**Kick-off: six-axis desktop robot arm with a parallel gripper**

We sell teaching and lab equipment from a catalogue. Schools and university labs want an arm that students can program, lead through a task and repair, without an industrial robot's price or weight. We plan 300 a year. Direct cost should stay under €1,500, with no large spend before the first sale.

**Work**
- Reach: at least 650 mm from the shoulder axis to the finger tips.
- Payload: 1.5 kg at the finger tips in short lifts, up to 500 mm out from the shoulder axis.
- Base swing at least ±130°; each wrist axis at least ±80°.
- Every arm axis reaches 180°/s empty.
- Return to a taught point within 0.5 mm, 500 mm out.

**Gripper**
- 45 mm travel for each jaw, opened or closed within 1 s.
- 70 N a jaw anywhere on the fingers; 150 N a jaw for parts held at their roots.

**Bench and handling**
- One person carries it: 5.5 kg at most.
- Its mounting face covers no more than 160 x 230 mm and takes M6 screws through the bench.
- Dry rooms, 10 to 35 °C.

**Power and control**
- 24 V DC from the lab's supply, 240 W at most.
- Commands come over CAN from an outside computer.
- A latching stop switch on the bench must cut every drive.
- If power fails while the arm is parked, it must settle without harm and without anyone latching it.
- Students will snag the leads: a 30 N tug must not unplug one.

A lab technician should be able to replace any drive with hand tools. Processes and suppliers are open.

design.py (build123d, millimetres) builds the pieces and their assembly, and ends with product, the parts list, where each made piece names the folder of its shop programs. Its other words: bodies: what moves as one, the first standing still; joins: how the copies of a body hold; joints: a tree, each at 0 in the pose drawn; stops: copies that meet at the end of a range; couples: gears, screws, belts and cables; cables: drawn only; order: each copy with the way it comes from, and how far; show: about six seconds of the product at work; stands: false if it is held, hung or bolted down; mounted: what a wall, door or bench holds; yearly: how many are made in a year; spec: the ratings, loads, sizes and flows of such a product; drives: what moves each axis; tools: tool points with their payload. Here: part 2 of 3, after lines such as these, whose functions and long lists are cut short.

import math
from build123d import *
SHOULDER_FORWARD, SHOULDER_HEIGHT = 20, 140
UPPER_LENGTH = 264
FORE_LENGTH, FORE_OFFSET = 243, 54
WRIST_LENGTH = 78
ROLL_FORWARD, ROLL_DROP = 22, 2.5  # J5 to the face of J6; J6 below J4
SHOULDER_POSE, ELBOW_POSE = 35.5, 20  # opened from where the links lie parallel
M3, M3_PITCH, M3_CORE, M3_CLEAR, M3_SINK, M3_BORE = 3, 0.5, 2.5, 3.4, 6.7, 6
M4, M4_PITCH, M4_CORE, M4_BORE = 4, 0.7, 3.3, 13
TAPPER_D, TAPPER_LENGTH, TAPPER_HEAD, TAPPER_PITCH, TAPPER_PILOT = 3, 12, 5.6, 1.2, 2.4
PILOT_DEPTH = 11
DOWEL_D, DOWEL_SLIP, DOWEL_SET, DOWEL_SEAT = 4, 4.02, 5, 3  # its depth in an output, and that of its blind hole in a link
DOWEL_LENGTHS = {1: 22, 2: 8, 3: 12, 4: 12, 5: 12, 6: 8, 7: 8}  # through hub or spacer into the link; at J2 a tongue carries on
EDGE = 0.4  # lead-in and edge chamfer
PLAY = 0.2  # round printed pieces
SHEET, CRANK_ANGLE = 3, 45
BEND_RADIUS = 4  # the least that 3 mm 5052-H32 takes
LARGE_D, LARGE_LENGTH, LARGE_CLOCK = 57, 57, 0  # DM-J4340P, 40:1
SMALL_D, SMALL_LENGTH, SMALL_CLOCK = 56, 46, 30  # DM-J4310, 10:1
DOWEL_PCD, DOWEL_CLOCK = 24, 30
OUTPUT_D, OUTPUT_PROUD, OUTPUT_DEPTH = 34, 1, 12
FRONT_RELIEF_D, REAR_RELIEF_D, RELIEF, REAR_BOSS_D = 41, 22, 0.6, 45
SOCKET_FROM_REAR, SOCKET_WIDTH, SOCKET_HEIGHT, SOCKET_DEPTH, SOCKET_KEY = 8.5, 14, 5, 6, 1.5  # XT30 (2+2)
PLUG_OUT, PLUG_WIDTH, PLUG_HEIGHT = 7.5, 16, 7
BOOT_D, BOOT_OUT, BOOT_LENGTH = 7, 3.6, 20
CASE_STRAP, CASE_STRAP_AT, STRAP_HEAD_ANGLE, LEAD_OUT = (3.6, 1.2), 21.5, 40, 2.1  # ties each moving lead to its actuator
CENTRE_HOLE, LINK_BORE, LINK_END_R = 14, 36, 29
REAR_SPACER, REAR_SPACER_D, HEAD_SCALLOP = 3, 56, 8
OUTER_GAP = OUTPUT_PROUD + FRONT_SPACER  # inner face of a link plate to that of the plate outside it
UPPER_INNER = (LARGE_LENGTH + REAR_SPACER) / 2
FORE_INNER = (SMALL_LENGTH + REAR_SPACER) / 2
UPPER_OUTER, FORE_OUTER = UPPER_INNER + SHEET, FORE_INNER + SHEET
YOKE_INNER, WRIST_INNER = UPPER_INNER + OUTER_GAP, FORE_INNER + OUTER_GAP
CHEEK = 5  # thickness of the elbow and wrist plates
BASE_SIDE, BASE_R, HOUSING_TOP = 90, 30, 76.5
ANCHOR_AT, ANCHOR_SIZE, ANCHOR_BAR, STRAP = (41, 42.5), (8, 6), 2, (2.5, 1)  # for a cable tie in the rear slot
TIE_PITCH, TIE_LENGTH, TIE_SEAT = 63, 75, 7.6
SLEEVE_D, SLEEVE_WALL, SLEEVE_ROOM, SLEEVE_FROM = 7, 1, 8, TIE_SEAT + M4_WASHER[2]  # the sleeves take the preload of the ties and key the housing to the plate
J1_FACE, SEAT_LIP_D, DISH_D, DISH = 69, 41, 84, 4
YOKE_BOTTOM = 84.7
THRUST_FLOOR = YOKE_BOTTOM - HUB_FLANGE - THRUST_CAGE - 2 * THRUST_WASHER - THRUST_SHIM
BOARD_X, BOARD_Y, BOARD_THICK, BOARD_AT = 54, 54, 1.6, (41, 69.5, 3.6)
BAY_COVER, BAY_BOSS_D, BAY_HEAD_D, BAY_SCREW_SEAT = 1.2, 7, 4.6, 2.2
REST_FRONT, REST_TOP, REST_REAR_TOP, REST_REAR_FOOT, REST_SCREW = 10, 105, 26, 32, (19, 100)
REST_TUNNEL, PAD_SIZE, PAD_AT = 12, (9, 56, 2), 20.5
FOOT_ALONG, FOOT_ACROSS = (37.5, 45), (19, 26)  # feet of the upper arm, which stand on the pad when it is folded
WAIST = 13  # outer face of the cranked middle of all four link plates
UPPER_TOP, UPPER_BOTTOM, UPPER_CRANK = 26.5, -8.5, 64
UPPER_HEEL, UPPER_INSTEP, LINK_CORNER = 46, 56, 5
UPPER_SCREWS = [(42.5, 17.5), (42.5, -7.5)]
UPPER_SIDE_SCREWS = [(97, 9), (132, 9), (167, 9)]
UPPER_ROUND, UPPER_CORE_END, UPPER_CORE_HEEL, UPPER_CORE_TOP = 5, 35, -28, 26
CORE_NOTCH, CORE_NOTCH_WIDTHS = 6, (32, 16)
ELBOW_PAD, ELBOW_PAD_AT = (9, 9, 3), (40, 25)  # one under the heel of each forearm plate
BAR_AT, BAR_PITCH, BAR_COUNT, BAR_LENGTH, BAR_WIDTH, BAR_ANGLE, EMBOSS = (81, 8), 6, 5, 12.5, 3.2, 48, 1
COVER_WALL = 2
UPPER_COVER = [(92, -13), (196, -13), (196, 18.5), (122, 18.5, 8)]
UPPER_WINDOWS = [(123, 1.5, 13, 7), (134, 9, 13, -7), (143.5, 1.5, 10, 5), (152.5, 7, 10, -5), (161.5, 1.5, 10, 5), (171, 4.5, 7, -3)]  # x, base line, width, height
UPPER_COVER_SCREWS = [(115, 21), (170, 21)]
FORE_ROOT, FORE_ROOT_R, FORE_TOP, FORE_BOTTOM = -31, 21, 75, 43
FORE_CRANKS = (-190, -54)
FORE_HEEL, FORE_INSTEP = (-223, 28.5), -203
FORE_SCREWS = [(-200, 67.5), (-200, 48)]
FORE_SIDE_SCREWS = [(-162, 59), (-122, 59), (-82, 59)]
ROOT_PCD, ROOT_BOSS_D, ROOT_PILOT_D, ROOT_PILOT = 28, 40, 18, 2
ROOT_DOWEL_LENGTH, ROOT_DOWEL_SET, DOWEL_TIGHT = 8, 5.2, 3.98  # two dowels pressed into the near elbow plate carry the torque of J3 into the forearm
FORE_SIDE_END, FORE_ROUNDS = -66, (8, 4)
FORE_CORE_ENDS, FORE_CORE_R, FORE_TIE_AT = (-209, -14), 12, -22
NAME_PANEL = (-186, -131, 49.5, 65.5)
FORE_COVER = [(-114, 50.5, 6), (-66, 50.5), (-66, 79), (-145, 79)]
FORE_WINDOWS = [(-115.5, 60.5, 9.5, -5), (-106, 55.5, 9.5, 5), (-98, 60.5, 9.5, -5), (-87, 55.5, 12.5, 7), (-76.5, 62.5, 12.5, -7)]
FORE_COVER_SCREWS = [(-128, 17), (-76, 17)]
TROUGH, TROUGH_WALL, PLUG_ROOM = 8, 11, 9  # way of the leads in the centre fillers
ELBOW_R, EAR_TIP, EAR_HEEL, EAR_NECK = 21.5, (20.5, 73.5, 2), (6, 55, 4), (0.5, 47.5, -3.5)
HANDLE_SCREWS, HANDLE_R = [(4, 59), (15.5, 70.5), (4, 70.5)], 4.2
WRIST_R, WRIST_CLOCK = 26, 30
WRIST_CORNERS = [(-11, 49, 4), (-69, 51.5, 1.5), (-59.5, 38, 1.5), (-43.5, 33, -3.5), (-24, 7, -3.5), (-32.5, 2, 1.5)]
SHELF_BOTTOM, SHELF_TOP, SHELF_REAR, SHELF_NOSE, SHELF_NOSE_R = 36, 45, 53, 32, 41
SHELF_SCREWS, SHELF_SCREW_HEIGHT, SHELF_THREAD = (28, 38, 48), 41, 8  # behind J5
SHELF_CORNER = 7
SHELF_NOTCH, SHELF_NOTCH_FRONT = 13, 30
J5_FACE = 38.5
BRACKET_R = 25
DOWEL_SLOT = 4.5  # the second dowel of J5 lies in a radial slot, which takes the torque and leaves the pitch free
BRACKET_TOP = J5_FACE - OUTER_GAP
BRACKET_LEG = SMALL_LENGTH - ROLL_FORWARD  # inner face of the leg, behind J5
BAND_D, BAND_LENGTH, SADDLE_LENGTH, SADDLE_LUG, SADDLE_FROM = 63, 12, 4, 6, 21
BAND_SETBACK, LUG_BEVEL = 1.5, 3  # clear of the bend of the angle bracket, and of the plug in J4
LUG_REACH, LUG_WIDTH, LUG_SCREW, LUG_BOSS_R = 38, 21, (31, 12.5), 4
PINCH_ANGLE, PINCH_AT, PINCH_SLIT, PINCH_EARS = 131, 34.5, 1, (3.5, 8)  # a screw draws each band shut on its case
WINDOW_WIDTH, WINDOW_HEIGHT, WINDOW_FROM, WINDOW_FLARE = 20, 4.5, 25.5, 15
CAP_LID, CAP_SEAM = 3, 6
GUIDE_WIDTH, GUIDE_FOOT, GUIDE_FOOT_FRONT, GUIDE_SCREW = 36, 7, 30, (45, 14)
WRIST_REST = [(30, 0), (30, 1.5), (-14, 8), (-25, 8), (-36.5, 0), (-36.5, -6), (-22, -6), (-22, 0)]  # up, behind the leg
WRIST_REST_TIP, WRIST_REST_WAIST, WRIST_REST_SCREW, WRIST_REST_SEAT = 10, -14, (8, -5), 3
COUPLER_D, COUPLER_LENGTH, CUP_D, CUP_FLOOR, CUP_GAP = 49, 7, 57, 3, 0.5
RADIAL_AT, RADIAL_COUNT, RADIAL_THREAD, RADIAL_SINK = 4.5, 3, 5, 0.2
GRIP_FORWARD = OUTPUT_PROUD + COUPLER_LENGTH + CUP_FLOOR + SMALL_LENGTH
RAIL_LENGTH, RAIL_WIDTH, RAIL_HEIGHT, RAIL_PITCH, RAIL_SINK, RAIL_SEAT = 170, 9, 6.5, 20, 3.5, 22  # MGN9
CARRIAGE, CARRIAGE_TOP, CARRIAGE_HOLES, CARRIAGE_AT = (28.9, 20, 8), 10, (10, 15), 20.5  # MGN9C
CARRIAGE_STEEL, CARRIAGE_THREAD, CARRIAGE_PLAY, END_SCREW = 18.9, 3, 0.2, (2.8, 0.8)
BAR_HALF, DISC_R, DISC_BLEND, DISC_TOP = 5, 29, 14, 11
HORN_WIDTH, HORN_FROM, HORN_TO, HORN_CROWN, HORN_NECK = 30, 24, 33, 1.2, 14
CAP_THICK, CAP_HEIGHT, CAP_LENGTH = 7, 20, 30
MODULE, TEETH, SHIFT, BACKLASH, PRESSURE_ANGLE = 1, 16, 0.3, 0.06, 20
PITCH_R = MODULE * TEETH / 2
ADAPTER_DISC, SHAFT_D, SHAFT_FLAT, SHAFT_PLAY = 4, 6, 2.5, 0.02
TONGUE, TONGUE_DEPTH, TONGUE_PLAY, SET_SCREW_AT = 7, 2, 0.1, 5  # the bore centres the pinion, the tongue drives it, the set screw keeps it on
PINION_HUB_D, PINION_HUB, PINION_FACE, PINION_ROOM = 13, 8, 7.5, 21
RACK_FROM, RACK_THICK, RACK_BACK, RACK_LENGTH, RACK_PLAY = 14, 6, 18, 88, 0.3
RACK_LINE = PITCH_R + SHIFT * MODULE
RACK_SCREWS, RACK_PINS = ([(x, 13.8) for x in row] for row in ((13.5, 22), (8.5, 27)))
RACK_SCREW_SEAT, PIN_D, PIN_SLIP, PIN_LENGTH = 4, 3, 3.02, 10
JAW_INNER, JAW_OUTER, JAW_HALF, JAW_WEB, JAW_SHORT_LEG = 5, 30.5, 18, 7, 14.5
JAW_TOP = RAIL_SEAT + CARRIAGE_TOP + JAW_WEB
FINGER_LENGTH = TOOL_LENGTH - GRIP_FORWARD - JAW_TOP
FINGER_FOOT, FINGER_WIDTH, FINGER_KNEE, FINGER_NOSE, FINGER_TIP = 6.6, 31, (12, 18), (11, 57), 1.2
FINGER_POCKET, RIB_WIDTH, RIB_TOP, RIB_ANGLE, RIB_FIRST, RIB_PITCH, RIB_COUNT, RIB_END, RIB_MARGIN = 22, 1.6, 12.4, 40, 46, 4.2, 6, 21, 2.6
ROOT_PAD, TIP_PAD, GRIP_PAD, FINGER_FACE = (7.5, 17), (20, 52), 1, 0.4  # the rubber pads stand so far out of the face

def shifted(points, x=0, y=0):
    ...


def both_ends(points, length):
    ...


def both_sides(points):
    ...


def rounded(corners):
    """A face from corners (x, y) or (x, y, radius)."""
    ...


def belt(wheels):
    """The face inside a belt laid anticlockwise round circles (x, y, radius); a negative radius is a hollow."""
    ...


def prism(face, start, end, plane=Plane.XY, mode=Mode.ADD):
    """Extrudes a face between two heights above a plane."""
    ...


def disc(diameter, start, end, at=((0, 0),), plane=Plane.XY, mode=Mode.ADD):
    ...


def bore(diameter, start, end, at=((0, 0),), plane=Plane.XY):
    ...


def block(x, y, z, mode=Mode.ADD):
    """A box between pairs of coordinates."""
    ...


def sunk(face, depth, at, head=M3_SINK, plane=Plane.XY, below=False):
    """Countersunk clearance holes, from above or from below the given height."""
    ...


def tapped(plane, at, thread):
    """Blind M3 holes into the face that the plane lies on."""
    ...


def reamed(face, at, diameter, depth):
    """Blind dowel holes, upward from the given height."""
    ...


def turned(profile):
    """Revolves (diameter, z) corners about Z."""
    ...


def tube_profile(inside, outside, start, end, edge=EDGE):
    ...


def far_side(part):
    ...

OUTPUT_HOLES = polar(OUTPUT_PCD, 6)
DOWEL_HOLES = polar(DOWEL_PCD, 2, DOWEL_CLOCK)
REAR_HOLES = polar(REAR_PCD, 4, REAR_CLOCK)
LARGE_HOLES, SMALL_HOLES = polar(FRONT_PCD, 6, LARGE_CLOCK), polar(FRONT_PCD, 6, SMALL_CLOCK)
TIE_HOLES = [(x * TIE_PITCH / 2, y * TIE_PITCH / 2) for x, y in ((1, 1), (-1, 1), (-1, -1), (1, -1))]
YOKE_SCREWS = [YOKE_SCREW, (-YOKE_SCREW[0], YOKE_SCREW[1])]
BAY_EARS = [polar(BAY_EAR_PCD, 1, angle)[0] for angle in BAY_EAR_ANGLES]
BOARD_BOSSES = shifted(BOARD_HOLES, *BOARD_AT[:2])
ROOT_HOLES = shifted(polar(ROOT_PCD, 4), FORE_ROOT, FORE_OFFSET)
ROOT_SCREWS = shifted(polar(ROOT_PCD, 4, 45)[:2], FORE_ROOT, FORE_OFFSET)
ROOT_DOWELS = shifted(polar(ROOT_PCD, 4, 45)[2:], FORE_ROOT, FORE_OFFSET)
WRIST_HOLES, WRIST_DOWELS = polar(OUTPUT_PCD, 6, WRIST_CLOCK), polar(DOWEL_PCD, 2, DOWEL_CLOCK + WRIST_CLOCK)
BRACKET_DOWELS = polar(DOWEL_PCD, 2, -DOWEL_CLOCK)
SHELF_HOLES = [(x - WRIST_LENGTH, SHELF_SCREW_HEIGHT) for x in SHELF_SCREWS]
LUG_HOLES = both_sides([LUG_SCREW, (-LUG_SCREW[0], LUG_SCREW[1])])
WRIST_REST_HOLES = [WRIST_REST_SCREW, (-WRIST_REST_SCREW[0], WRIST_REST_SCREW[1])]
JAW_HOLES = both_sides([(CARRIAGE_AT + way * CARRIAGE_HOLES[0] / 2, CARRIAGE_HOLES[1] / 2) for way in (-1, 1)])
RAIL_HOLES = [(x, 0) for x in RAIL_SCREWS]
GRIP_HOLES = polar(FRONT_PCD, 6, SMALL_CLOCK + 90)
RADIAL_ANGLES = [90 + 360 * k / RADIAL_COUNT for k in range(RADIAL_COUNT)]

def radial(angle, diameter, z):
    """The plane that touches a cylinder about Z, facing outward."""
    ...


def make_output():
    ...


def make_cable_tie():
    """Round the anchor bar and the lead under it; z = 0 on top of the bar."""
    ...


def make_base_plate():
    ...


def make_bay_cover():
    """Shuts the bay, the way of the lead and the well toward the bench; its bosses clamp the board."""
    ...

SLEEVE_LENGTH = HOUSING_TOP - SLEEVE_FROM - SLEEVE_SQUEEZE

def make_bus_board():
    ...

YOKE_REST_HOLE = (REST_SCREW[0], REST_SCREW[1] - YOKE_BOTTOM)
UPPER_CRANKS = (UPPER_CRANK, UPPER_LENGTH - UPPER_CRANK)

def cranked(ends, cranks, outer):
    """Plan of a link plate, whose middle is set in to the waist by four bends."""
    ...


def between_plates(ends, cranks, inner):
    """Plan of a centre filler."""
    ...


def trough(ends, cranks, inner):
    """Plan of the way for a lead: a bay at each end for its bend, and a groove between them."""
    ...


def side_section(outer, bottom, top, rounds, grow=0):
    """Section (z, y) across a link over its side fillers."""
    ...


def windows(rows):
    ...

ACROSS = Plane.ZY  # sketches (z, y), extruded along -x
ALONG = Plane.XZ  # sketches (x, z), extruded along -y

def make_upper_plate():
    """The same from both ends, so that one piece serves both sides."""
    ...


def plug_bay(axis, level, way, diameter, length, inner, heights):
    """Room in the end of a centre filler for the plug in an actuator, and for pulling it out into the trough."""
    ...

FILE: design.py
def make_upper_core():
    ends, top = (UPPER_CORE_END, UPPER_LENGTH - UPPER_CORE_END), UPPER_CORE_TOP
    mouth, floor = (width / 2 for width in CORE_NOTCH_WIDTHS)
    notch = [(ends[0], mouth), (ends[0] + CORE_NOTCH, floor, 2)]
    foot = [(ends[0], top), (ends[0], UPPER_CORE_HEEL), (UPPER_HEEL - 1, UPPER_CORE_HEEL, LINK_CORNER), (UPPER_INSTEP - 1, UPPER_BOTTOM, LINK_CORNER)]
    with BuildPart() as core:
        prism(rounded([*foot, *[(UPPER_LENGTH - x, y, *r) for x, y, *r in reversed(foot)]]), -UPPER_INNER, UPPER_INNER)
        prism(between_plates(ends, UPPER_CRANKS, UPPER_INNER), -LINK_END_R, LINK_END_R, ALONG, Mode.INTERSECT)
        prism(trough((0, UPPER_LENGTH), UPPER_CRANKS, UPPER_INNER), -PLUG_ROOM, LINK_END_R, ALONG, Mode.SUBTRACT)
        prism(rounded([*notch, *[(x, -z, *r) for x, z, *r in reversed(notch)]]), -top, 0, ALONG, Mode.SUBTRACT)
        for axis, way in ((0, 1), (UPPER_LENGTH, -1)):
            plug_bay(axis, 0, way, LARGE_D, LARGE_LENGTH, UPPER_INNER, (-LINK_END_R, PLUG_ROOM))
        for way in (1, -1):
            block(FOOT_ALONG, (REST_TOP + PAD_SIZE[2] - SHOULDER_HEIGHT, UPPER_CORE_HEEL + LINK_CORNER), [way * z for z in FOOT_ACROSS])
            bore(TAPPER_PILOT, way * UPPER_INNER, way * (UPPER_INNER - PILOT_DEPTH + 1), both_ends(UPPER_SCREWS, UPPER_LENGTH))
    return core.part


def make_upper_side_near():
    (a, b), step, blunt = UPPER_CRANKS, UPPER_OUTER - WAIST, 1.2
    a, b = a + PLAY, b - PLAY
    with BuildPart() as side:
        prism(rounded([(a + blunt, UPPER_OUTER), (a + blunt, UPPER_OUTER - blunt), (a + step, WAIST, BEND_RADIUS), (b - step, WAIST, BEND_RADIUS),
                       (b - blunt, UPPER_OUTER - blunt), (b - blunt, UPPER_OUTER)]), -UPPER_TOP, -UPPER_BOTTOM, ALONG)
        prism(side_section(UPPER_OUTER, UPPER_BOTTOM, UPPER_TOP, (UPPER_ROUND, UPPER_ROUND)), -UPPER_LENGTH, 0, ACROSS, Mode.INTERSECT)
        with BuildSketch(Plane.XY.offset(UPPER_OUTER)), Locations(*[(BAR_AT[0] + BAR_PITCH * k, BAR_AT[1]) for k in range(BAR_COUNT)]):
            SlotOverall(BAR_LENGTH, BAR_WIDTH, rotation=BAR_ANGLE)
        extrude(amount=EMBOSS)
        bore(TAPPER_PILOT, WAIST, WAIST + PILOT_DEPTH, UPPER_SIDE_SCREWS)
        bore(TAPPER_PILOT, -UPPER_BOTTOM, -UPPER_BOTTOM - PILOT_DEPTH, UPPER_COVER_SCREWS, ALONG)
    return side.part


def make_upper_side_far():
    return far_side(make_upper_side_near())


def link_cover(outline, cutouts, outer, bottom, top, rounds):
    """A shell that fits over the side fillers, trimmed to its outline and pierced by triangles."""
    reach = outer + 2 * COVER_WALL
    prism(side_section(outer, bottom, top, rounds, COVER_WALL), -UPPER_LENGTH, UPPER_LENGTH, ACROSS)
    prism(side_section(outer + PLAY, bottom, top, rounds), -UPPER_LENGTH, UPPER_LENGTH, ACROSS, Mode.SUBTRACT)
    prism(rounded(outline), -reach, reach, mode=Mode.INTERSECT)
    prism(windows(cutouts), -reach, reach, mode=Mode.SUBTRACT)


def make_upper_cover():
    with BuildPart() as cover:
        link_cover(UPPER_COVER, UPPER_WINDOWS, UPPER_OUTER, UPPER_BOTTOM, UPPER_TOP, (UPPER_ROUND, UPPER_ROUND))
        sunk(COVER_WALL - UPPER_BOTTOM, COVER_WALL, both_sides(UPPER_COVER_SCREWS), TAPPER_HEAD, ALONG)
    return cover.part


def fore_outline(stretch=0, stock=0):
    """In the flat blank, stretch moves the wrist end outward, and the bores have stock."""
    wrist, heel = -FORE_LENGTH - stretch, (FORE_HEEL[0] - stretch, FORE_HEEL[1] + LINK_CORNER, LINK_CORNER)
    with BuildSketch() as outline:
        add(belt([(wrist, FORE_OFFSET, LINK_END_R), heel, (FORE_INSTEP + 1 - stretch, FORE_BOTTOM - LINK_CORNER, -LINK_CORNER),
                  (FORE_ROOT, FORE_BOTTOM, 0), (FORE_ROOT, FORE_TOP, 0), (wrist + LINK_END_R - 3, FORE_TOP + LINK_CORNER, -LINK_CORNER)]))
        with Locations((FORE_ROOT, FORE_OFFSET)):
            Circle(FORE_ROOT_R)
            Circle((ROOT_PILOT_D + PLAY - stock) / 2, mode=Mode.SUBTRACT)
        with Locations((wrist, FORE_OFFSET)):
            Circle((LINK_BORE - stock) / 2, mode=Mode.SUBTRACT)
    return outline.sketch


def fore_plate_body():
    with BuildPart() as plate:
        prism(fore_outline(), 0, FORE_OUTER)
        prism(cranked((-FORE_LENGTH - LINK_END_R - 1, 0), FORE_CRANKS, FORE_OUTER), -2 * FORE_OFFSET, 0, ALONG, Mode.INTERSECT)
        sunk(FORE_OUTER, SHEET, shifted(SMALL_HOLES, -FORE_LENGTH, FORE_OFFSET))
        sunk(FORE_OUTER, SHEET, FORE_SCREWS + ROOT_SCREWS, TAPPER_HEAD)
        sunk(WAIST - SHEET, SHEET, FORE_SIDE_SCREWS, TAPPER_HEAD, below=True)
        bore(M3, FORE_INNER, FORE_OUTER, ROOT_HOLES)
    return plate.part


def root_slot():
    """Points at the first dowel, so that it takes the torque and leaves the pitch free."""
    with BuildSketch() as slot:
        with Locations(ROOT_DOWELS[1]):
            SlotOverall(DOWEL_SLOT, DOWEL_SLIP)
    return slot.sketch


def make_fore_plate_near():
    with BuildPart() as plate:
        add(fore_plate_body())
        bore(DOWEL_SLIP, FORE_INNER, FORE_OUTER, ROOT_DOWELS[:1])
        prism(root_slot(), FORE_INNER, FORE_OUTER, mode=Mode.SUBTRACT)
    return plate.part


def make_fore_plate_far():
    return far_side(fore_plate_body())


def make_fore_core():
    front, rear = FORE_CORE_ENDS
    top, floor = FORE_TOP, FORE_OFFSET - PLUG_ROOM
    with BuildPart() as core:
        prism(rounded([(front, FORE_BOTTOM), (rear, FORE_BOTTOM), (rear, top, FORE_CORE_R), (front, top, 2)]), -FORE_INNER, FORE_INNER)
        prism(between_plates(FORE_CORE_ENDS, FORE_CRANKS, FORE_INNER), -top, 0, ALONG, Mode.INTERSECT)
        prism(trough((-FORE_LENGTH, 0), FORE_CRANKS, FORE_INNER), -top, -floor, ALONG, Mode.SUBTRACT)
        plug_bay(-FORE_LENGTH, FORE_OFFSET, 1, SMALL_D, SMALL_LENGTH, FORE_INNER, (floor, top))
        for way in (1, -1):
            bore(TAPPER_PILOT, way * FORE_INNER, way * (FORE_INNER - PILOT_DEPTH + 1), FORE_SCREWS + ROOT_SCREWS)
            bore(M3_CLEAR, way * FORE_INNER, way * (FORE_INNER - 1), ROOT_HOLES[:3])  # room for the tips of the elbow screws
            bar, slot = ANCHOR_SIZE[1] / 2, STRAP[0] / 2 + 0.3  # slots for the cable tie that ends the elbow loop
            block((FORE_TIE_AT - slot, FORE_TIE_AT + slot), (FORE_BOTTOM, floor), (way * bar, way * (bar + STRAP[1] + 0.6)), Mode.SUBTRACT)
    return core.part


def make_fore_side_near():
    a, step, blunt = FORE_CRANKS[0] + PLAY, FORE_OUTER - WAIST, 1.2
    corner = FORE_CRANKS[1] - PLAY - step
    left, right, low, high = NAME_PANEL
    with BuildPart() as side:
        prism(rounded([(a + blunt, FORE_OUTER), (a + blunt, FORE_OUTER - blunt), (a + step, WAIST, BEND_RADIUS), (corner, WAIST, BEND_RADIUS),
                       (FORE_SIDE_END, WAIST + FORE_SIDE_END - corner), (FORE_SIDE_END, FORE_OUTER)]), -FORE_TOP, -FORE_BOTTOM, ALONG)
        prism(side_section(FORE_OUTER, FORE_BOTTOM, FORE_TOP, FORE_ROUNDS), 0, FORE_LENGTH, ACROSS, Mode.INTERSECT)
        tip = (high - low) / 2
        prism(belt([(left, high, 0), (left, low, 0), (right - tip, low + tip, tip)]), FORE_OUTER, FORE_OUTER + EMBOSS)  # name panel
        bore(TAPPER_PILOT, WAIST, WAIST + PILOT_DEPTH, FORE_SIDE_SCREWS)
        bore(TAPPER_PILOT, -FORE_TOP, PILOT_DEPTH - FORE_TOP, FORE_COVER_SCREWS, ALONG)
    return side.part


def make_fore_side_far():
    return far_side(make_fore_side_near())


def make_fore_cover():
    with BuildPart() as cover:
        link_cover(FORE_COVER, FORE_WINDOWS, FORE_OUTER, FORE_BOTTOM, FORE_TOP, FORE_ROUNDS)
        sunk(-FORE_TOP - COVER_WALL, COVER_WALL, both_sides(FORE_COVER_SCREWS), TAPPER_HEAD, ALONG, below=True)
    return cover.part


def elbow_outline():
    return belt([(0, 0, ELBOW_R), EAR_NECK, EAR_HEEL, EAR_TIP, (FORE_ROOT, FORE_OFFSET, ELBOW_R)])


def elbow_plate_body():
    root, outer, pilot = [(FORE_ROOT, FORE_OFFSET)], YOKE_INNER + CHEEK, FORE_OUTER - ROOT_PILOT
    with BuildPart() as plate:
        prism(elbow_outline(), YOKE_INNER, outer)
        chamfer(plate.edges().group_by(Axis.Z)[-1], EDGE)
        disc(ROOT_BOSS_D, FORE_OUTER, YOKE_INNER, root)
        disc(ROOT_PILOT_D, pilot, FORE_OUTER, root)
        chamfer(plate.edges().group_by(Axis.Z)[0], EDGE)
        bore(CENTRE_HOLE, pilot, outer, [(0, 0), *root])
        sunk(outer, CHEEK, OUTPUT_HOLES)
        sunk(outer, outer - FORE_OUTER, ROOT_HOLES)
        sunk(outer, CHEEK, HANDLE_SCREWS, TAPPER_HEAD)
    return plate.part


def make_elbow_plate_near():
    with BuildPart() as plate:
        add(elbow_plate_body())
        reamed(YOKE_INNER, DOWEL_HOLES, DOWEL_SLIP, DOWEL_SEAT)
        reamed(FORE_OUTER, ROOT_DOWELS, DOWEL_TIGHT, ROOT_DOWEL_SET)
    return plate.part


def make_elbow_plate_far():
    return far_side(elbow_plate_body())


def make_handle():
    with BuildPart() as handle:
        prism(belt([(*screw, HANDLE_R) for screw in HANDLE_SCREWS]), -YOKE_INNER, YOKE_INNER)
        chamfer(handle.edges().filter_by(Plane.XY), EDGE)
        for way in (1, -1):
            bore(TAPPER_PILOT, way * YOKE_INNER, way * (YOKE_INNER - PILOT_DEPTH), HANDLE_SCREWS)
    return handle.part


# ================================================================ wrist
def wrist_outline():
    return belt([(0, 0, WRIST_R), *WRIST_CORNERS])


def wrist_plate_body():
    outer = WRIST_INNER + CHEEK
    with BuildPart() as plate:
        prism(wrist_outline(), WRIST_INNER, outer)
        chamfer(plate.edges().group_by(Axis.Z)[-1], EDGE)
        bore(CENTRE_HOLE, WRIST_INNER, outer)
        sunk(outer, CHEEK, WRIST_HOLES + SHELF_HOLES)
    return plate.part


def make_wrist_plate_near():
    with BuildPart() as plate:
        add(wrist_plate_body())
        reamed(WRIST_INNER, WRIST_DOWELS, DOWEL_SLIP, DOWEL_SEAT)
    return plate.part


def make_wrist_plate_far():
    return far_side(wrist_plate_body())


def shelf_outline():
    half, notch = WRIST_INNER, SHELF_NOTCH / 2
    centre = SHELF_NOSE_R - SHELF_NOSE
    with BuildSketch() as outline:
        with Locations((centre, 0)):
            Circle(SHELF_NOSE_R)
            Rectangle(SHELF_REAR - centre, 2 * half, align=(Align.MIN, Align.CENTER))
        Rectangle(2 * SHELF_REAR, 2 * half, mode=Mode.INTERSECT)
        fillet([v for v in outline.vertices() if v.X < 0 and abs(v.Y) > half - 1], SHELF_CORNER)
        add(belt([(SHELF_REAR, -notch, 0), (SHELF_REAR, notch, 0), (SHELF_NOTCH_FRONT + notch, 0, notch)]), mode=Mode.SUBTRACT)
        fillet(outline.vertices().group_by(Axis.X)[-1], 1.5)
    return outline.sketch


def make_shelf():
    """About the axis of J5, at its height above J4."""
    with BuildPart() as shelf:
        prism(shelf_outline(), SHELF_BOTTOM, SHELF_TOP)
        bore(SMALL_D + PLAY, J5_FACE, SHELF_TOP)
        bore(LINK_BORE, SHELF_BOTTOM, J5_FACE)
        sunk(SHELF_BOTTOM, J5_FACE - SHELF_BOTTOM, SMALL_HOLES, below=True)
        bore(M3, SHELF_BOTTOM, SHELF_TOP, both_sides([GUIDE_SCREW]))
        for way in (1, -1):
            tapped(Plane((0, way * WRIST_INNER, SHELF_SCREW_HEIGHT), (1, 0, 0), (0, way, 0)), [(x, 0) for x in SHELF_SCREWS], SHELF_THREAD)
    return shelf.part


LEG_PLANE = Plane((BRACKET_LEG, 0, -ROLL_DROP), x_dir=(0, 1, 0), z_dir=(1, 0, 0))  # on the back of J6, facing rearward


def dowel_slot():
    with BuildSketch() as slot:
        with Locations(BRACKET_DOWELS[1]):
            SlotOverall(DOWEL_SLOT, DOWEL_SLIP, rotation=-DOWEL_CLOCK)
    return slot.sketch


def make_angle_bracket():
    """About the axis of J5, at its height above J4."""
    low, back, bend = BRACKET_TOP - SHEET, BRACKET_LEG + SHEET, BEND_RADIUS
    with BuildPart() as bracket:
        prism(rounded([(0, BRACKET_TOP), (0, low), (BRACKET_LEG, low, bend), (BRACKET_LEG, -ROLL_DROP), (back, -ROLL_DROP), (back, BRACKET_TOP, bend + SHEET)]),
              -BRACKET_R, BRACKET_R, Plane.XZ)
        prism(half_round(BRACKET_R), low, BRACKET_TOP)
        disc(2 * BRACKET_R, 0, SHEET, plane=LEG_PLANE)
        bore(CENTRE_HOLE, low, BRACKET_TOP)
        sunk(low, SHEET, OUTPUT_HOLES, below=True)
        bore(DOWEL_SLIP, low, BRACKET_TOP, BRACKET_DOWELS[:1])
        prism(dowel_slot(), low, BRACKET_TOP, mode=Mode.SUBTRACT)
        sunk(SHEET, SHEET, REAR_HOLES, plane=LEG_PLANE)
        bore(M3, 0, SHEET, WRIST_REST_HOLES, LEG_PLANE)
    return bracket.part


def half_round(radius):
    with BuildSketch() as half:
        Circle(radius)
        Rectangle(radius, 2 * radius, align=(Align.MAX, Align.CENTER), mode=Mode.INTERSECT)
    return half.sketch


def make_wrist_rest():
    """z = 0 on the back of the angle bracket, about the axis of J6. Folded and without power, the wrist sinks 5 degrees, until this lies on J2."""
    top, bottom = WRIST_REST[0][0], WRIST_REST[4][0]
    side = [(BRACKET_R, bottom), (BRACKET_R, WRIST_REST_WAIST), (WRIST_REST_TIP, top)]
    with BuildPart() as rest:
        prism(rounded(WRIST_REST), -BRACKET_R, BRACKET_R, Plane.YZ)
        prism(rounded([*side, *[(-x, y) for x, y in reversed(side)]]), -BRACKET_R, BRACKET_R, mode=Mode.INTERSECT)
        bore(BAND_D + 1, -BRACKET_R, 0)
        bore(M3_CLEAR, 0, BRACKET_R, WRIST_REST_HOLES)
        bore(M3_BORE + PLAY, WRIST_REST_SEAT, BRACKET_R, WRIST_REST_HOLES)
    return rest.part


def clamp_outline(band=True, play=PLAY):
    """A band round a small actuator, with a lug and two screw bosses over each socket."""
    with BuildSketch() as outline:
        RectangleRounded(2 * LUG_REACH, LUG_WIDTH, 2.5)
        with Locations(*LUG_HOLES):
            Circle(LUG_BOSS_R)
        if band:
            Circle(BAND_D / 2)
        Circle(SMALL_D / 2 + play, mode=Mode.SUBTRACT)
    return outline.sketch


PLUG_REACH, PLUG_FLOOR = SMALL_D / 2 + PLUG_OUT + PLAY, SOCKET_FROM_REAR - PLUG_HEIGHT / 2
SADDLE_SCREWS = both_sides([LUG_SCREW])
PINCH = Plane(Rot(0, 0, PINCH_ANGLE) * Pos(PINCH_AT, 0, (BAND_SETBACK + BAND_LENGTH) / 2) * Rot(90, 0, 0))  # in the slit of a band, on its screw
PINCH_HEAD, PINCH_END = PINCH_SLIT / 2 + PINCH_EARS[0], -PINCH_SLIT / 2 - PINCH_EARS[1]


def plug_band(screws, start=0, play=PLAY):
    """The band that takes the plug bodies, in pockets that are open outward; z = 0 on the back of the actuator."""
    half, w, h = PLUG_WIDTH / 2 + PLAY, WINDOW_WIDTH / 2, WINDOW_HEIGHT / 2
    prism(clamp_outline(play=play), start, BAND_LENGTH)
    block((-LUG_REACH, LUG_REACH), (-half, half), (PLUG_FLOOR, BAND_LENGTH), Mode.SUBTRACT)
    window = [(-w, 0), (h - w, -h), (w - h, -h), (w, 0), (w - h, h), (h - w, h)]
    for way in (1, -1):  # bevelled windows over the service port
        inside = Plane((0, way * WINDOW_FROM, (start + BAND_LENGTH) / 2), (1, 0, 0), (0, way, 0))
        extrude(inside * rounded(window), amount=BAND_D / 2 + 1 - WINDOW_FROM, dir=inside.z_dir, taper=-WINDOW_FLARE, mode=Mode.SUBTRACT)
    bore(TAPPER_PILOT, BAND_LENGTH + SADDLE_LUG - TAPPER_LENGTH - 1, BAND_LENGTH, screws)


def plug_saddle():
    """Grips the boot of a plug and shuts its pocket with a lip; it comes off outward, with the plug. z = 0 on the band."""
    prism(clamp_outline(), 0, SADDLE_LENGTH)
    prism(clamp_outline(band=False), 0, SADDLE_LUG)
    split(bisect_by=Plane.YZ.offset(SADDLE_FROM))
    block((PLUG_REACH, LUG_REACH), (-PLUG_WIDTH / 2, PLUG_WIDTH / 2), (PLUG_FLOOR + PLAY - BAND_LENGTH, 0))
    with BuildSketch() as way:
        SlotCenterToCenter(SMALL_D + 2 * BOOT_OUT, BOOT_D)
    prism(way.sketch, 0, SMALL_LENGTH, mode=Mode.SUBTRACT)


def make_clamp_band():
    """Drawn as it sits on the case, with its slit half shut."""
    root, tip, half = SMALL_D / 2 - PINCH_AT, LUG_BOSS_R, (BAND_LENGTH - BAND_SETBACK) / 2
    with BuildPart() as band:
        plug_band(LUG_HOLES, BAND_SETBACK, play=0)
        prism(rounded([(root + 1, -half), (tip, -half, 3), (tip, half, 3), (root + 1, half)]), PINCH_END, PINCH_HEAD, PINCH)
        with Locations(PINCH):
            Box(2 * BAND_LENGTH, 2 * BAND_LENGTH, PINCH_SLIT, mode=Mode.SUBTRACT)
        sunk(PINCH_HEAD, PINCH_EARS[0], [(0, 0)], TAPPER_HEAD, PINCH)
        bore(TAPPER_PILOT, PINCH_END, 0, plane=PINCH)
        for way in (1, -1):
            bevel = [(LUG_REACH - LUG_BEVEL, BAND_SETBACK), (LUG_REACH, BAND_SETBACK), (LUG_REACH, BAND_SETBACK + LUG_BEVEL)]
            prism(rounded([(way * x, z) for x, z in bevel]), -LUG_WIDTH, LUG_WIDTH, Plane.XZ, Mode.SUBTRACT)
    return band.part


def make_clamp_saddle():
    with BuildPart() as saddle:
        plug_saddle()
        sunk(SADDLE_LUG, SADDLE_LUG, SADDLE_SCREWS, TAPPER_HEAD)
    return saddle.part


CAP_SCREWS = [point for point in LUG_HOLES if point[0] < 0]


def make_yaw_cap():
    with BuildPart() as cap:
        plug_band(CAP_SCREWS)
        prism(clamp_outline(), -CAP_LID, 0)
        disc(BAND_D - 1, -CAP_LID, 0)
        sunk(-CAP_LID, CAP_LID, REAR_HOLES, below=True)
        with BuildSketch(Plane.XY.offset(CAP_SEAM)):  # seam
            add(clamp_outline())
            Circle(BAND_D / 2)
            offset(amount=-EDGE, mode=Mode.SUBTRACT)
        extrude(amount=EDGE, mode=Mode.SUBTRACT)
    return cap.part


def make_lead_guide():
    """The rear saddle of J5, with a leg that takes the lead down to a foot on the shelf."""
    shelf = J5_FACE + SMALL_LENGTH - BAND_LENGTH - SHELF_TOP
    half, way, foot = GUIDE_WIDTH / 2, SHELF_NOTCH / 2, WRIST_INNER - 2 * PLAY
    with BuildPart() as guide:
        prism(rounded([(0, -half), (LUG_REACH - 12, -half), (LUG_REACH + 2, -LUG_WIDTH / 2, 3), (LUG_REACH + 2, LUG_WIDTH / 2, 3), (LUG_REACH - 12, half), (0, half)]), 0, shelf)
        prism(rounded([(GUIDE_FOOT_FRONT, -foot, 3), (SHELF_REAR, -foot, 3), (SHELF_REAR, foot, 3), (GUIDE_FOOT_FRONT, foot, 3)]), shelf - GUIDE_FOOT, shelf)
        bore(SMALL_D + 2 * PLAY, 0, shelf)
        plug_saddle()
        block((0, SHELF_REAR), (-way, way), (shelf - 2 * GUIDE_FOOT, shelf), Mode.SUBTRACT)
        sunk(shelf - GUIDE_FOOT, GUIDE_FOOT, both_sides([GUIDE_SCREW]), below=True)
    return guide.part


# ================================================================ gripper
def coupler_profile():
    return tube_profile(CENTRE_HOLE, COUPLER_D - 0.05, 0, COUPLER_LENGTH)

def make_roll_coupler():
    """z = 0 on the output of J6."""
    with BuildPart() as coupler:
        turned(coupler_profile())
        sunk(COUPLER_LENGTH, COUPLER_LENGTH, OUTPUT_HOLES)
        bore(DOWEL_SLIP, 0, COUPLER_LENGTH, DOWEL_HOLES)
        for angle in RADIAL_ANGLES:
            tapped(radial(angle, COUPLER_D, RADIAL_AT - OUTPUT_PROUD), [(0, 0)], RADIAL_THREAD)
    return coupler.part


CUP_LENGTH = CUP_FLOOR + COUPLER_LENGTH + OUTPUT_PROUD - CUP_GAP
CUP_SCREW_AT = CUP_LENGTH + CUP_GAP - RADIAL_AT


def cup_profile():
    return [(REAR_RELIEF_D, 0), (CUP_D - 2 * EDGE, 0), (CUP_D, EDGE), (CUP_D, CUP_LENGTH), (COUPLER_D + 2 * EDGE, CUP_LENGTH),
            (COUPLER_D, CUP_LENGTH - EDGE), (COUPLER_D, CUP_FLOOR), (REAR_RELIEF_D, CUP_FLOOR)]


def make_gripper_cup():
    """z = 0 on the back of the gripper actuator."""
    with BuildPart() as cup:
        turned(cup_profile())
        sunk(CUP_FLOOR, CUP_FLOOR, REAR_HOLES)
        for angle in RADIAL_ANGLES:
            sunk(0, (CUP_D - COUPLER_D) / 2 + 1, [(0, 0)], M3_SINK + 2 * RADIAL_SINK, radial(-angle, CUP_D, CUP_SCREW_AT))
    return cup.part


def horn_outline(foot):
    """A horn with a crowned top, toward +y."""
    half = HORN_WIDTH / 2
    with BuildSketch() as horn:
        with BuildLine():
            Polyline((-half, HORN_TO), (-half, foot), (half, foot), (half, HORN_TO))
            ThreePointArc((half, HORN_TO), (0, HORN_TO + HORN_CROWN), (-half, HORN_TO))
        make_face()
        fillet(horn.vertices(), 1.5)
    return horn.sketch


def gripper_outline():
    """The bar under the rail, swelling to a disc on the actuator."""
    with BuildSketch() as outline:
        Rectangle(RAIL_LENGTH, 2 * BAR_HALF)
        Circle(DISC_R)
        fillet([v for v in outline.vertices() if abs(v.X) < DISC_R + 1], DISC_BLEND)
        with PolarLocations(0, 2):
            add(horn_outline(BAR_HALF))
    return outline.sketch


def backing_outline():
    with BuildSketch() as outline:
        add(gripper_outline())
        Circle(LINK_BORE / 2, mode=Mode.SUBTRACT)
    return outline.sketch


def make_backing_plate():
    with BuildPart() as plate:
        prism(backing_outline(), 0, SHEET)
        bore(M3_CLEAR, 0, SHEET, GRIP_HOLES)
        bore(M3, 0, SHEET, RAIL_HOLES)
    return plate.part


def make_rail_bracket():
    half, horn_top = RAIL_LENGTH / 2 + PLAY, RACK_FROM + RACK_THICK
    with BuildPart() as bracket:
        prism(gripper_outline(), SHEET, DISC_TOP)
        block((-half, half), (-BAR_HALF, BAR_HALF), (SHEET, RAIL_SEAT))
        for way in (1, -1):
            with BuildSketch(Plane.XY.offset(SHEET)):  # horn, whose neck backs the rack
                add(horn_outline(HORN_FROM), rotation=90 - 90 * way)
                with Locations((0, way * (RACK_BACK + RACK_PLAY + HORN_TO) / 2)):
                    Rectangle(HORN_NECK, HORN_TO - RACK_BACK - RACK_PLAY)
            extrude(amount=horn_top - SHEET)
            with BuildSketch(), Locations((way * (half + CAP_THICK / 2), 0)):  # end cap
                RectangleRounded(CAP_THICK, CAP_HEIGHT, 1)
            extrude(amount=CAP_LENGTH)
        bore(LINK_BORE, SHEET, OUTPUT_PROUD + ADAPTER_DISC + 1)
        bore(PINION_ROOM, SHEET, RAIL_SEAT)
        bore(M3_CLEAR, SHEET, RAIL_SEAT, RAIL_HOLES)
        bore(M3_BORE, SHEET, RAIL_SEAT, GRIP_HOLES)  # these screws bear on the backing plate, not on plastic
    return bracket.part


PINION_LENGTH = PINION_HUB + PINION_FACE
TONGUE_HALF, FLAT_FROM = (TONGUE - TONGUE_PLAY) / 2, TONGUE_DEPTH + 0.5


def adapter_profile():
    shaft, collar, top = SHAFT_D - SHAFT_PLAY, ADAPTER_DISC + TONGUE_DEPTH - PLAY, ADAPTER_DISC + PINION_LENGTH
    return [(0, 0), (OUTPUT_D, 0), (OUTPUT_D, ADAPTER_DISC), (PINION_HUB_D, ADAPTER_DISC), (PINION_HUB_D, collar), (shaft, collar),
            (shaft, top - EDGE), (shaft - 2 * EDGE, top), (0, top)]


def make_pinion_adapter():
    """z = 0 on the output of the gripper actuator."""
    with BuildPart() as adapter:
        turned(adapter_profile())
        block((SHAFT_FLAT, SHAFT_D), (-SHAFT_D, SHAFT_D), (ADAPTER_DISC + FLAT_FROM, ADAPTER_DISC + PINION_LENGTH), Mode.SUBTRACT)
        for way in (1, -1):
            block((way * TONGUE_HALF, way * PINION_HUB_D), (-PINION_HUB_D, PINION_HUB_D), (ADAPTER_DISC, ADAPTER_DISC + TONGUE_DEPTH), Mode.SUBTRACT)
        sunk(ADAPTER_DISC, ADAPTER_DISC, OUTPUT_HOLES)
        bore(DOWEL_SLIP, 0, ADAPTER_DISC, DOWEL_HOLES)
    return adapter.part


PINION_TIP_R, PINION_ROOT_R = PITCH_R + MODULE * (1 + SHIFT), PITCH_R - MODULE * (1.25 - SHIFT)


def pinion_tooth():
    """One involute tooth, pointing along +x."""
    pressure = math.radians(PRESSURE_ANGLE)
    base = PITCH_R * math.cos(pressure)
    half = (math.pi * MODULE / 2 + 2 * SHIFT * MODULE * math.tan(pressure) - BACKLASH) / (2 * PITCH_R) + math.tan(pressure) - pressure
    flank = []
    for k in range(6):
        radius = base + (PINION_TIP_R - base) * k / 5
        roll = math.acos(base / radius)
        flank.append(Vector(radius, 0).rotate(Axis.Z, math.degrees(half - math.tan(roll) + roll)))
    other = [Vector(p.X, -p.Y) for p in flank]
    with BuildSketch() as tooth:
        with BuildLine():
            Spline(*flank)
            ThreePointArc(flank[-1], (PINION_TIP_R, 0), other[-1])
            Spline(*other)
            Polyline(other[0], other[0] * 0.8, flank[0] * 0.8, flank[0])
        make_face()
    return tooth.sketch


def make_pinion():
    with BuildPart() as pinion:
        disc(PINION_HUB_D, 0, PINION_HUB)
        with BuildSketch(Plane.XY.offset(PINION_HUB)):
            Circle(PINION_ROOT_R)
            with PolarLocations(0, TEETH):
                add(pinion_tooth())
        extrude(amount=PINION_FACE)
        bore(SHAFT_D, 0, PINION_LENGTH)
        block((-TONGUE / 2, TONGUE / 2), (-PINION_HUB_D, PINION_HUB_D), (0, TONGUE_DEPTH), Mode.SUBTRACT)
        bore(M4, 0, PINION_HUB_D, [(0, SET_SCREW_AT)], Plane.YZ)
    return pinion.part


RACK_ENDS = (JAW_OUTER - RACK_LENGTH, JAW_OUTER)
RACK_GAPS = range(-17, 4)  # tooth gaps, counted from the one under the pinion when the jaws are shut


def make_rack():
    slope, gap = math.tan(math.radians(PRESSURE_ANGLE)), (math.pi * MODULE / 2 + BACKLASH) / 2
    tip, root = RACK_LINE - MODULE, RACK_LINE + 1.25 * MODULE
    mouth, floor = gap + MODULE * slope, gap - 1.25 * MODULE * slope
    with BuildPart() as rack:
        block(RACK_ENDS, (tip, RACK_BACK), (0, RACK_THICK))
        with BuildSketch(), Locations(*[(k * math.pi * MODULE, 0) for k in RACK_GAPS]):
            Polygon((-mouth, tip), (mouth, tip), (floor, root), (-floor, root), align=None)
        extrude(amount=RACK_THICK, mode=Mode.SUBTRACT)
        bore(M3, 0, RACK_THICK, RACK_SCREWS)
        bore(PIN_SLIP, 0, RACK_THICK, RACK_PINS)
    return rack.part


JAW_LONG_LEG = JAW_TOP - RACK_FROM - RACK_THICK
JAW_CHANNEL = (-CARRIAGE[1] / 2, CARRIAGE[1] / 2 + CARRIAGE_PLAY)  # the short leg bears on the side of the MGN9C, the long one stands clear


def jaw_outline():
    with BuildSketch() as outline:
        with Locations(((JAW_INNER + JAW_OUTER) / 2, 0)):
            RectangleRounded(JAW_OUTER - JAW_INNER, 2 * JAW_HALF, EDGE)
    return outline.sketch


def make_jaw_block():
    """z = 0 under the finger; the short leg locates it on the carriage against the push of the teeth, and the long leg reaches the rack."""
    span = (JAW_INNER, JAW_OUTER)
    with BuildPart() as jaw:
        prism(jaw_outline(), -JAW_LONG_LEG, 0)
        block(span, JAW_CHANNEL, (-JAW_LONG_LEG, -JAW_WEB), Mode.SUBTRACT)
        block(span, (-JAW_HALF, 0), (-JAW_LONG_LEG, -JAW_SHORT_LEG), Mode.SUBTRACT)
        bore(M3_CLEAR, -JAW_LONG_LEG, 0, JAW_HOLES + RACK_SCREWS)
        bore(M3_BORE, -RACK_SCREW_SEAT, 0, RACK_SCREWS)
        reamed(-JAW_LONG_LEG, RACK_PINS, PIN_D, PIN_LENGTH / 2)
    return jaw.part


def finger_half(z):
    """Half the height of the finger, which tapers from its foot to its tip."""
    return JAW_HALF + (FINGER_TIP - JAW_HALF) * (z - FINGER_FOOT) / (FINGER_LENGTH - FINGER_FOOT)


def pad_outline(span, inset=0):
    """A recess in the gripping face, or with an inset the rubber pad in it."""
    (start, end), margin = span, RIB_MARGIN + 0.5 + inset
    side = [(finger_half(z) - margin, z, 1.2 - inset) for z in (start + inset, end - inset)]
    return rounded([*side, *[(-y, z, r) for y, z, r in reversed(side)]])


def make_root_pad():
    with BuildPart() as pad:
        prism(pad_outline(ROOT_PAD, PLAY), 0, GRIP_PAD)
    return pad.part


def make_tip_pad():
    with BuildPart() as pad:
        prism(pad_outline(TIP_PAD, PLAY), 0, GRIP_PAD)
    return pad.part


def make_finger():
    """z = 0 on the jaw block, x = 0 the face of its pads."""
    taper = [(JAW_HALF, 0), (JAW_HALF, FINGER_FOOT), (FINGER_TIP, FINGER_LENGTH)]
    rise, narrowing = math.tan(math.radians(RIB_ANGLE)), finger_half(0) - finger_half(1)
    with BuildPart() as finger:
        prism(rounded([(FINGER_FACE, 0), (FINGER_WIDTH, 0), (FINGER_WIDTH, FINGER_FOOT), (*FINGER_KNEE, 4), (*FINGER_NOSE, 2),
                       (FINGER_FACE + 0.8, FINGER_LENGTH), (FINGER_FACE, FINGER_LENGTH)]), -JAW_HALF, JAW_HALF, Plane.XZ)
        prism(rounded([*taper, *[(-y, z) for y, z in reversed(taper)]]), 0, FINGER_WIDTH, Plane.YZ, Mode.INTERSECT)
        block((FINGER_KNEE[0], FINGER_WIDTH), (-FINGER_POCKET / 2, FINGER_POCKET / 2), (FINGER_FOOT, FINGER_LENGTH), Mode.SUBTRACT)
        with BuildSketch(Plane.YZ.offset(FINGER_NOSE[0] - 1)):  # slanted ribs on the back
            for k in range(RIB_COUNT):
                z = RIB_FIRST - k * RIB_PITCH
                y = RIB_MARGIN - finger_half(z)
                run = min(-2 * y / (rise - narrowing), z - RIB_END)
                SlotCenterPoint((y + rise * run / 2, z - run / 2), (y, z), RIB_WIDTH)
        extrude(amount=RIB_TOP - FINGER_NOSE[0] + 1)
        for span in (ROOT_PAD, TIP_PAD):
            prism(pad_outline(span), 0, GRIP_PAD, Plane.YZ, Mode.SUBTRACT)
        sunk(FINGER_FOOT, FINGER_FOOT, JAW_HOLES)
    return finger.part


# ================================================================ where everything stands
SIDE, FLIP, HALF_TURN = Rot(90, 0, 0), Rot(180, 0, 0), Rot(0, 0, 180)
WORLD = Location()
YOKE = Pos(0, 0, YOKE_BOTTOM)
SHOULDER = Pos(-SHOULDER_FORWARD, 0, SHOULDER_HEIGHT) * SIDE
UPPER = SHOULDER * Rot(0, 0, SHOULDER_POSE)
FORE = UPPER * Pos(UPPER_LENGTH, 0, 0) * Rot(0, 0, -ELBOW_POSE)
WRIST = FORE * Pos(-FORE_LENGTH, FORE_OFFSET, 0)
YAW = WRIST * Pos(-WRIST_LENGTH, 0, 0) * SIDE.inverse()
HAND = YAW * Pos(-ROLL_FORWARD, 0, -ROLL_DROP) * Rot(0, -90, 0) * Rot(0, 0, -90)
GRIP = HAND * Pos(0, 0, GRIP_FORWARD)
JAWS = [GRIP, GRIP * HALF_TURN]
LEG = YAW * LEG_PLANE.location * Pos(0, 0, SHEET)

# actuator: place of its case, place of its output, body of the case, body of the output
ACTUATORS = {
    1: (Pos(0, 0, J1_FACE), Pos(0, 0, J1_FACE), "base", "yoke"),
    2: (UPPER * Pos(0, 0, UPPER_INNER), SHOULDER * Pos(0, 0, UPPER_INNER), "upper arm", "yoke"),
    3: (UPPER * Pos(UPPER_LENGTH, 0, UPPER_INNER), FORE * Pos(0, 0, UPPER_INNER), "upper arm", "forearm"),
    4: (WRIST * Pos(0, 0, FORE_INNER), WRIST * Pos(0, 0, FORE_INNER) * Rot(0, 0, WRIST_CLOCK), "forearm", "wrist"),
    5: (YAW * Pos(0, 0, J5_FACE) * FLIP, YAW * Pos(0, 0, J5_FACE) * FLIP, "wrist", "yaw"),
    6: (HAND, HAND, "yaw", "hand"),
    7: (GRIP * Rot(0, 0, 90), GRIP, "hand", "pinion"),
}
CASE, OUTPUT, CASE_BODY, OUTPUT_BODY = ({j: row[k] for j, row in ACTUATORS.items()} for k in range(4))
LARGE, TWO_SIDED = (1, 2, 3), (2, 3, 4)
LENGTH = {j: LARGE_LENGTH if j in LARGE else SMALL_LENGTH for j in ACTUATORS}
RADIUS = {j: (LARGE_D if j in LARGE else SMALL_D) / 2 for j in ACTUATORS}
REAR = {j: CASE[j] * Pos(0, 0, -LENGTH[j]) for j in ACTUATORS}  # on the back, facing the output
BACK = {j: REAR[j] * FLIP * Rot(0, 0, 0 if j in LARGE else 90) for j in ACTUATORS}  # on the back, facing away
FLANGE = {j: OUTPUT[j] * Pos(0, 0, -LENGTH[j]) * FLIP for j in TWO_SIDED}
CUP = GRIP * Pos(0, 0, -SMALL_LENGTH) * FLIP
PINION = GRIP * Pos(0, 0, OUTPUT_PROUD + ADAPTER_DISC)
MOVING_LEADS = {2: 180, 3: 0, 4: 180}  # the sockets whose leads go on to another link


def plug_place(j, angle):
    return REAR[j] * Rot(0, 0, angle) * Pos(RADIUS[j], 0, SOCKET_FROM_REAR)


def strap_place(j):
    return REAR[j] * Rot(0, 0, MOVING_LEADS[j]) * Pos(0, 0, CASE_STRAP_AT)


def on(frame, z, points, below=False):
    """Places of screws whose heads bear at height z of a frame."""
    return [frame * Pos(x, y, z) * (FLIP if below else WORLD) for x, y in points]


# Sets of like pieces that go in together: name of the set -> piece, body, places.
SETS = {}
DOWELS = {8: "Dowel", 12: "Dowel 4x12", 22: "Dowel 4x22"}
for j in ACTUATORS:
    size = "Large" if j in LARGE else "Small"
    SETS[f"case {j}"] = (f"{size} actuator case", CASE_BODY[j], [CASE[j]])
    SETS[f"output {j}"] = (f"{size} actuator output", OUTPUT_BODY[j], [OUTPUT[j]])
    SETS[f"dowels {j}"] = (DOWELS[DOWEL_LENGTHS[j]], OUTPUT_BODY[j], on(OUTPUT[j], OUTPUT_PROUD - DOWEL_SET, DOWEL_HOLES))
    for angle in (0, 180):
        plug = "Terminator plug" if (j, angle) == (7, 180) else "Wrist plug" if j > 4 else "Lead plug"
        SETS[f"plug {j} {angle}"] = (plug, CASE_BODY[j], [plug_place(j, angle)])
for j in TWO_SIDED:
    outer = SHEET if j == 2 else CHEEK
    SETS |= {
        f"rear spacer {j}": ("Rear spacer", CASE_BODY[j], [BACK[j]]),
        f"outer ring {j}": ("Rear bearing outer", CASE_BODY[j], [BACK[j]]),
        f"inner ring {j}": ("Rear bearing inner", OUTPUT_BODY[j], [BACK[j]]),
        f"flange {j}": ("Rear flange", OUTPUT_BODY[j], [FLANGE[j]]),
        f"strap {j}": ("Large strap" if j in LARGE else "Small strap", CASE_BODY[j], [strap_place(j)]),
        f"spacer screws {j}": ("Countersunk M3x8", CASE_BODY[j], on(BACK[j], REAR_SPACER, REAR_HOLES)),
        f"front screws {j}": ("Countersunk M3x8", CASE_BODY[j], on(CASE[j], SHEET, LARGE_HOLES if j in LARGE else SMALL_HOLES)),
        f"rear screws {j}": ("Countersunk M3x6", CASE_BODY[j], on(BACK[j], REAR_SPACER + SHEET, LARGE_HOLES)),
        f"output screws {j}": (f"Countersunk M3x{outer + 9}", OUTPUT_BODY[j], on(OUTPUT[j], OUTER_GAP + outer, OUTPUT_HOLES)),
        f"flange screws {j}": (f"Countersunk M3x{outer + 3}", OUTPUT_BODY[j], on(FLANGE[j], REAR_SPACER + OUTER_GAP + outer, OUTPUT_HOLES)),
    }
for j in (2, 3, 4, 5):
    SETS[f"front spacer {j}"] = ("Shoulder spacer" if j == 2 else "Front spacer", OUTPUT_BODY[j], [OUTPUT[j] * Pos(0, 0, OUTPUT_PROUD)])
for j in (6, 7):
    SETS[f"band {j}"] = ("Clamp band", CASE_BODY[j], [REAR[j]])
    SETS[f"band screw {j}"] = ("Tapping screw", CASE_BODY[j], on(REAR[j] * PINCH.location, PINCH_HEAD, [(0, 0)]))
SADDLES = {5: (180,), 6: (0, 180), 7: (0, 180)}
for j, angles in SADDLES.items():
    for angle in angles:
        saddle = REAR[j] * Rot(0, 0, angle) * Pos(0, 0, BAND_LENGTH)
        SETS[f"saddle {j} {angle}"] = ("Clamp saddle", CASE_BODY[j], [saddle])
        SETS[f"saddle screws {j} {angle}"] = ("Tapping screw", CASE_BODY[j], on(saddle, SADDLE_LUG, SADDLE_SCREWS))
for side, way, jaw in (("near", 1, JAWS[0]), ("far", -1, JAWS[1])):
    far = way < 0
    SETS |= {
        f"rest screw {side}": ("Tapping screw", "yoke", on(YOKE * SIDE, way * (YOKE_INNER + SHEET), [YOKE_REST_HOLE], far)),
        f"upper core screws {side}": ("Tapping screw", "upper arm", on(UPPER, way * UPPER_OUTER, both_ends(UPPER_SCREWS, UPPER_LENGTH), far)),
        f"upper side screws {side}": ("Tapping screw", "upper arm", on(UPPER, way * (WAIST - SHEET), UPPER_SIDE_SCREWS, not far)),
        f"fore core screws {side}": ("Tapping screw", "forearm", on(FORE, way * FORE_OUTER, FORE_SCREWS + ROOT_SCREWS, far)),
        f"fore side screws {side}": ("Tapping screw", "forearm", on(FORE, way * (WAIST - SHEET), FORE_SIDE_SCREWS, not far)),
        f"root screws {side}": ("Countersunk M3x16", "forearm", on(FORE, way * (YOKE_INNER + CHEEK), ROOT_HOLES, far)),
        f"handle screws {side}": ("Tapping screw", "forearm", on(FORE, way * (YOKE_INNER + CHEEK), HANDLE_SCREWS, far)),
        f"shelf screws {side}": ("Countersunk M3x12", "wrist", on(WRIST, way * (WRIST_INNER + CHEEK), SHELF_HOLES, far)),
        f"carriage {side}": ("Carriage", f"{side} jaw", [jaw * Pos(CARRIAGE_AT, 0, RAIL_SEAT)]),
        f"rack {side}": ("Rack", f"{side} jaw", [jaw * Pos(0, 0, RACK_FROM)]),
        f"block {side}": ("Jaw block", f"{side} jaw", [jaw * Pos(0, 0, JAW_TOP)]),
        f"finger {side}": ("Finger", f"{side} jaw", [jaw * Pos(0, 0, JAW_TOP)]),
        f"root pad {side}": ("Root pad", f"{side} jaw", [jaw * Pos(0, 0, JAW_TOP) * Plane.YZ.location]),
        f"tip pad {side}": ("Tip pad", f"{side} jaw", [jaw * Pos(0, 0, JAW_TOP) * Plane.YZ.location]),
        f"rack pins {side}": ("Dowel 3x10", f"{side} jaw", on(jaw, RACK_FROM + RACK_THICK - PIN_LENGTH / 2, RACK_PINS)),
        f"rack screws {side}": ("Cap screw M3x20", f"{side} jaw", on(jaw, JAW_TOP - RACK_SCREW_SEAT, RACK_SCREWS)),
        f"finger screws {side}": ("Countersunk M3x16", f"{side} jaw", on(jaw, JAW_TOP + FINGER_FOOT, JAW_HOLES)),
    }
for k, angle in enumerate(RADIAL_ANGLES):
    SETS[f"radial screw {k}"] = ("Countersunk M3x8", "hand", [HAND * radial(angle, CUP_D - 2 * RADIAL_SINK, RADIAL_AT).location])
SETS |= {
    "board screws": ("Board screw", "base", on(WORLD, BAY_SCREW_SEAT, BOARD_BOSSES + BAY_EARS, True)),
    "tie sleeves": ("Tie sleeve", "base", on(WORLD, HOUSING_TOP - SLEEVE_LENGTH, TIE_HOLES)),
    "tie washers": ("Washer M4", "base", on(WORLD, SLEEVE_FROM, TIE_HOLES, True)),
    "tie screws": ("Cap screw M4x75", "base", on(WORLD, TIE_SEAT, TIE_HOLES, True)),
    "seat screws": ("Countersunk M3x12", "base", on(WORLD, THRUST_FLOOR, LARGE_HOLES)),
    "hub screws": ("Countersunk M3x22", "yoke", on(YOKE, SHEET, OUTPUT_HOLES)),
    "yoke screws": ("Countersunk M3x6", "yoke", on(YOKE, SHEET, YOKE_SCREWS)),
    "root dowels": (DOWELS[ROOT_DOWEL_LENGTH], "forearm", on(FORE, FORE_OUTER + ROOT_DOWEL_SET, ROOT_DOWELS, True)),
    "elbow pads": ("Elbow pad", "upper arm", on(UPPER * ALONG.location, -UPPER_CORE_TOP, both_sides([ELBOW_PAD_AT]), True)),
    "upper cover screws": ("Tapping screw", "upper arm", on(UPPER * ALONG.location, COVER_WALL - UPPER_BOTTOM, both_sides(UPPER_COVER_SCREWS))),
    "fore cover screws": ("Tapping screw", "forearm", on(FORE * ALONG.location, -FORE_TOP - COVER_WALL, both_sides(FORE_COVER_SCREWS), True)),
    "front screws 5": ("Countersunk M3x8", "wrist", on(CASE[5], J5_FACE - SHELF_BOTTOM, SMALL_HOLES)),
    "cap screws": ("Countersunk M3x8", "wrist", on(BACK[5], CAP_LID, REAR_HOLES)),
    "guide screws": ("Countersunk M3x14", "wrist", on(YAW, SHELF_TOP + GUIDE_FOOT, both_sides([GUIDE_SCREW]))),
    "output screws 5": ("Countersunk M3x12", "yaw", on(OUTPUT[5], OUTER_GAP + SHEET, OUTPUT_HOLES)),
    "leg screws": ("Countersunk M3x8", "yaw", on(LEG, 0, REAR_HOLES)),
    "wrist rest screws": ("Cap screw M3x6", "yaw", on(LEG, WRIST_REST_SEAT, WRIST_REST_HOLES)),
    "output screws 6": ("Countersunk M3x12", "hand", on(HAND, OUTPUT_PROUD + COUPLER_LENGTH, OUTPUT_HOLES)),
    "cup screws": ("Countersunk M3x8", "hand", on(CUP, CUP_FLOOR, REAR_HOLES)),
    "front screws 7": ("Cap screw M3x8", "hand", on(GRIP, SHEET, GRIP_HOLES)),
    "rail screws": ("Cap screw M3x25", "hand", on(GRIP, RAIL_SEAT + RAIL_HEIGHT - RAIL_SINK, RAIL_HOLES)),
    "output screws 7": ("Countersunk M3x8", "pinion", on(PINION, 0, OUTPUT_HOLES)),
    "set screw": ("Set screw", "pinion", [PINION * radial(0, 2 * (SHAFT_FLAT + M4), SET_SCREW_AT).location]),
}


def copies(piece, shape):
    return [place * shape for name, _, places in SETS.values() if name == piece for place in places]


if __name__ == "__main__":
    upper_plate, output, cable_tie = make_upper_plate(), make_output(), make_cable_tie()
    assembly = Compound(children=[
        WORLD * make_base_plate(),  # Base plate-1
        Pos(*BOARD_AT) * make_bus_board(),  # Bus board-1
        WORLD * make_bay_cover(),  # Bay cover-1
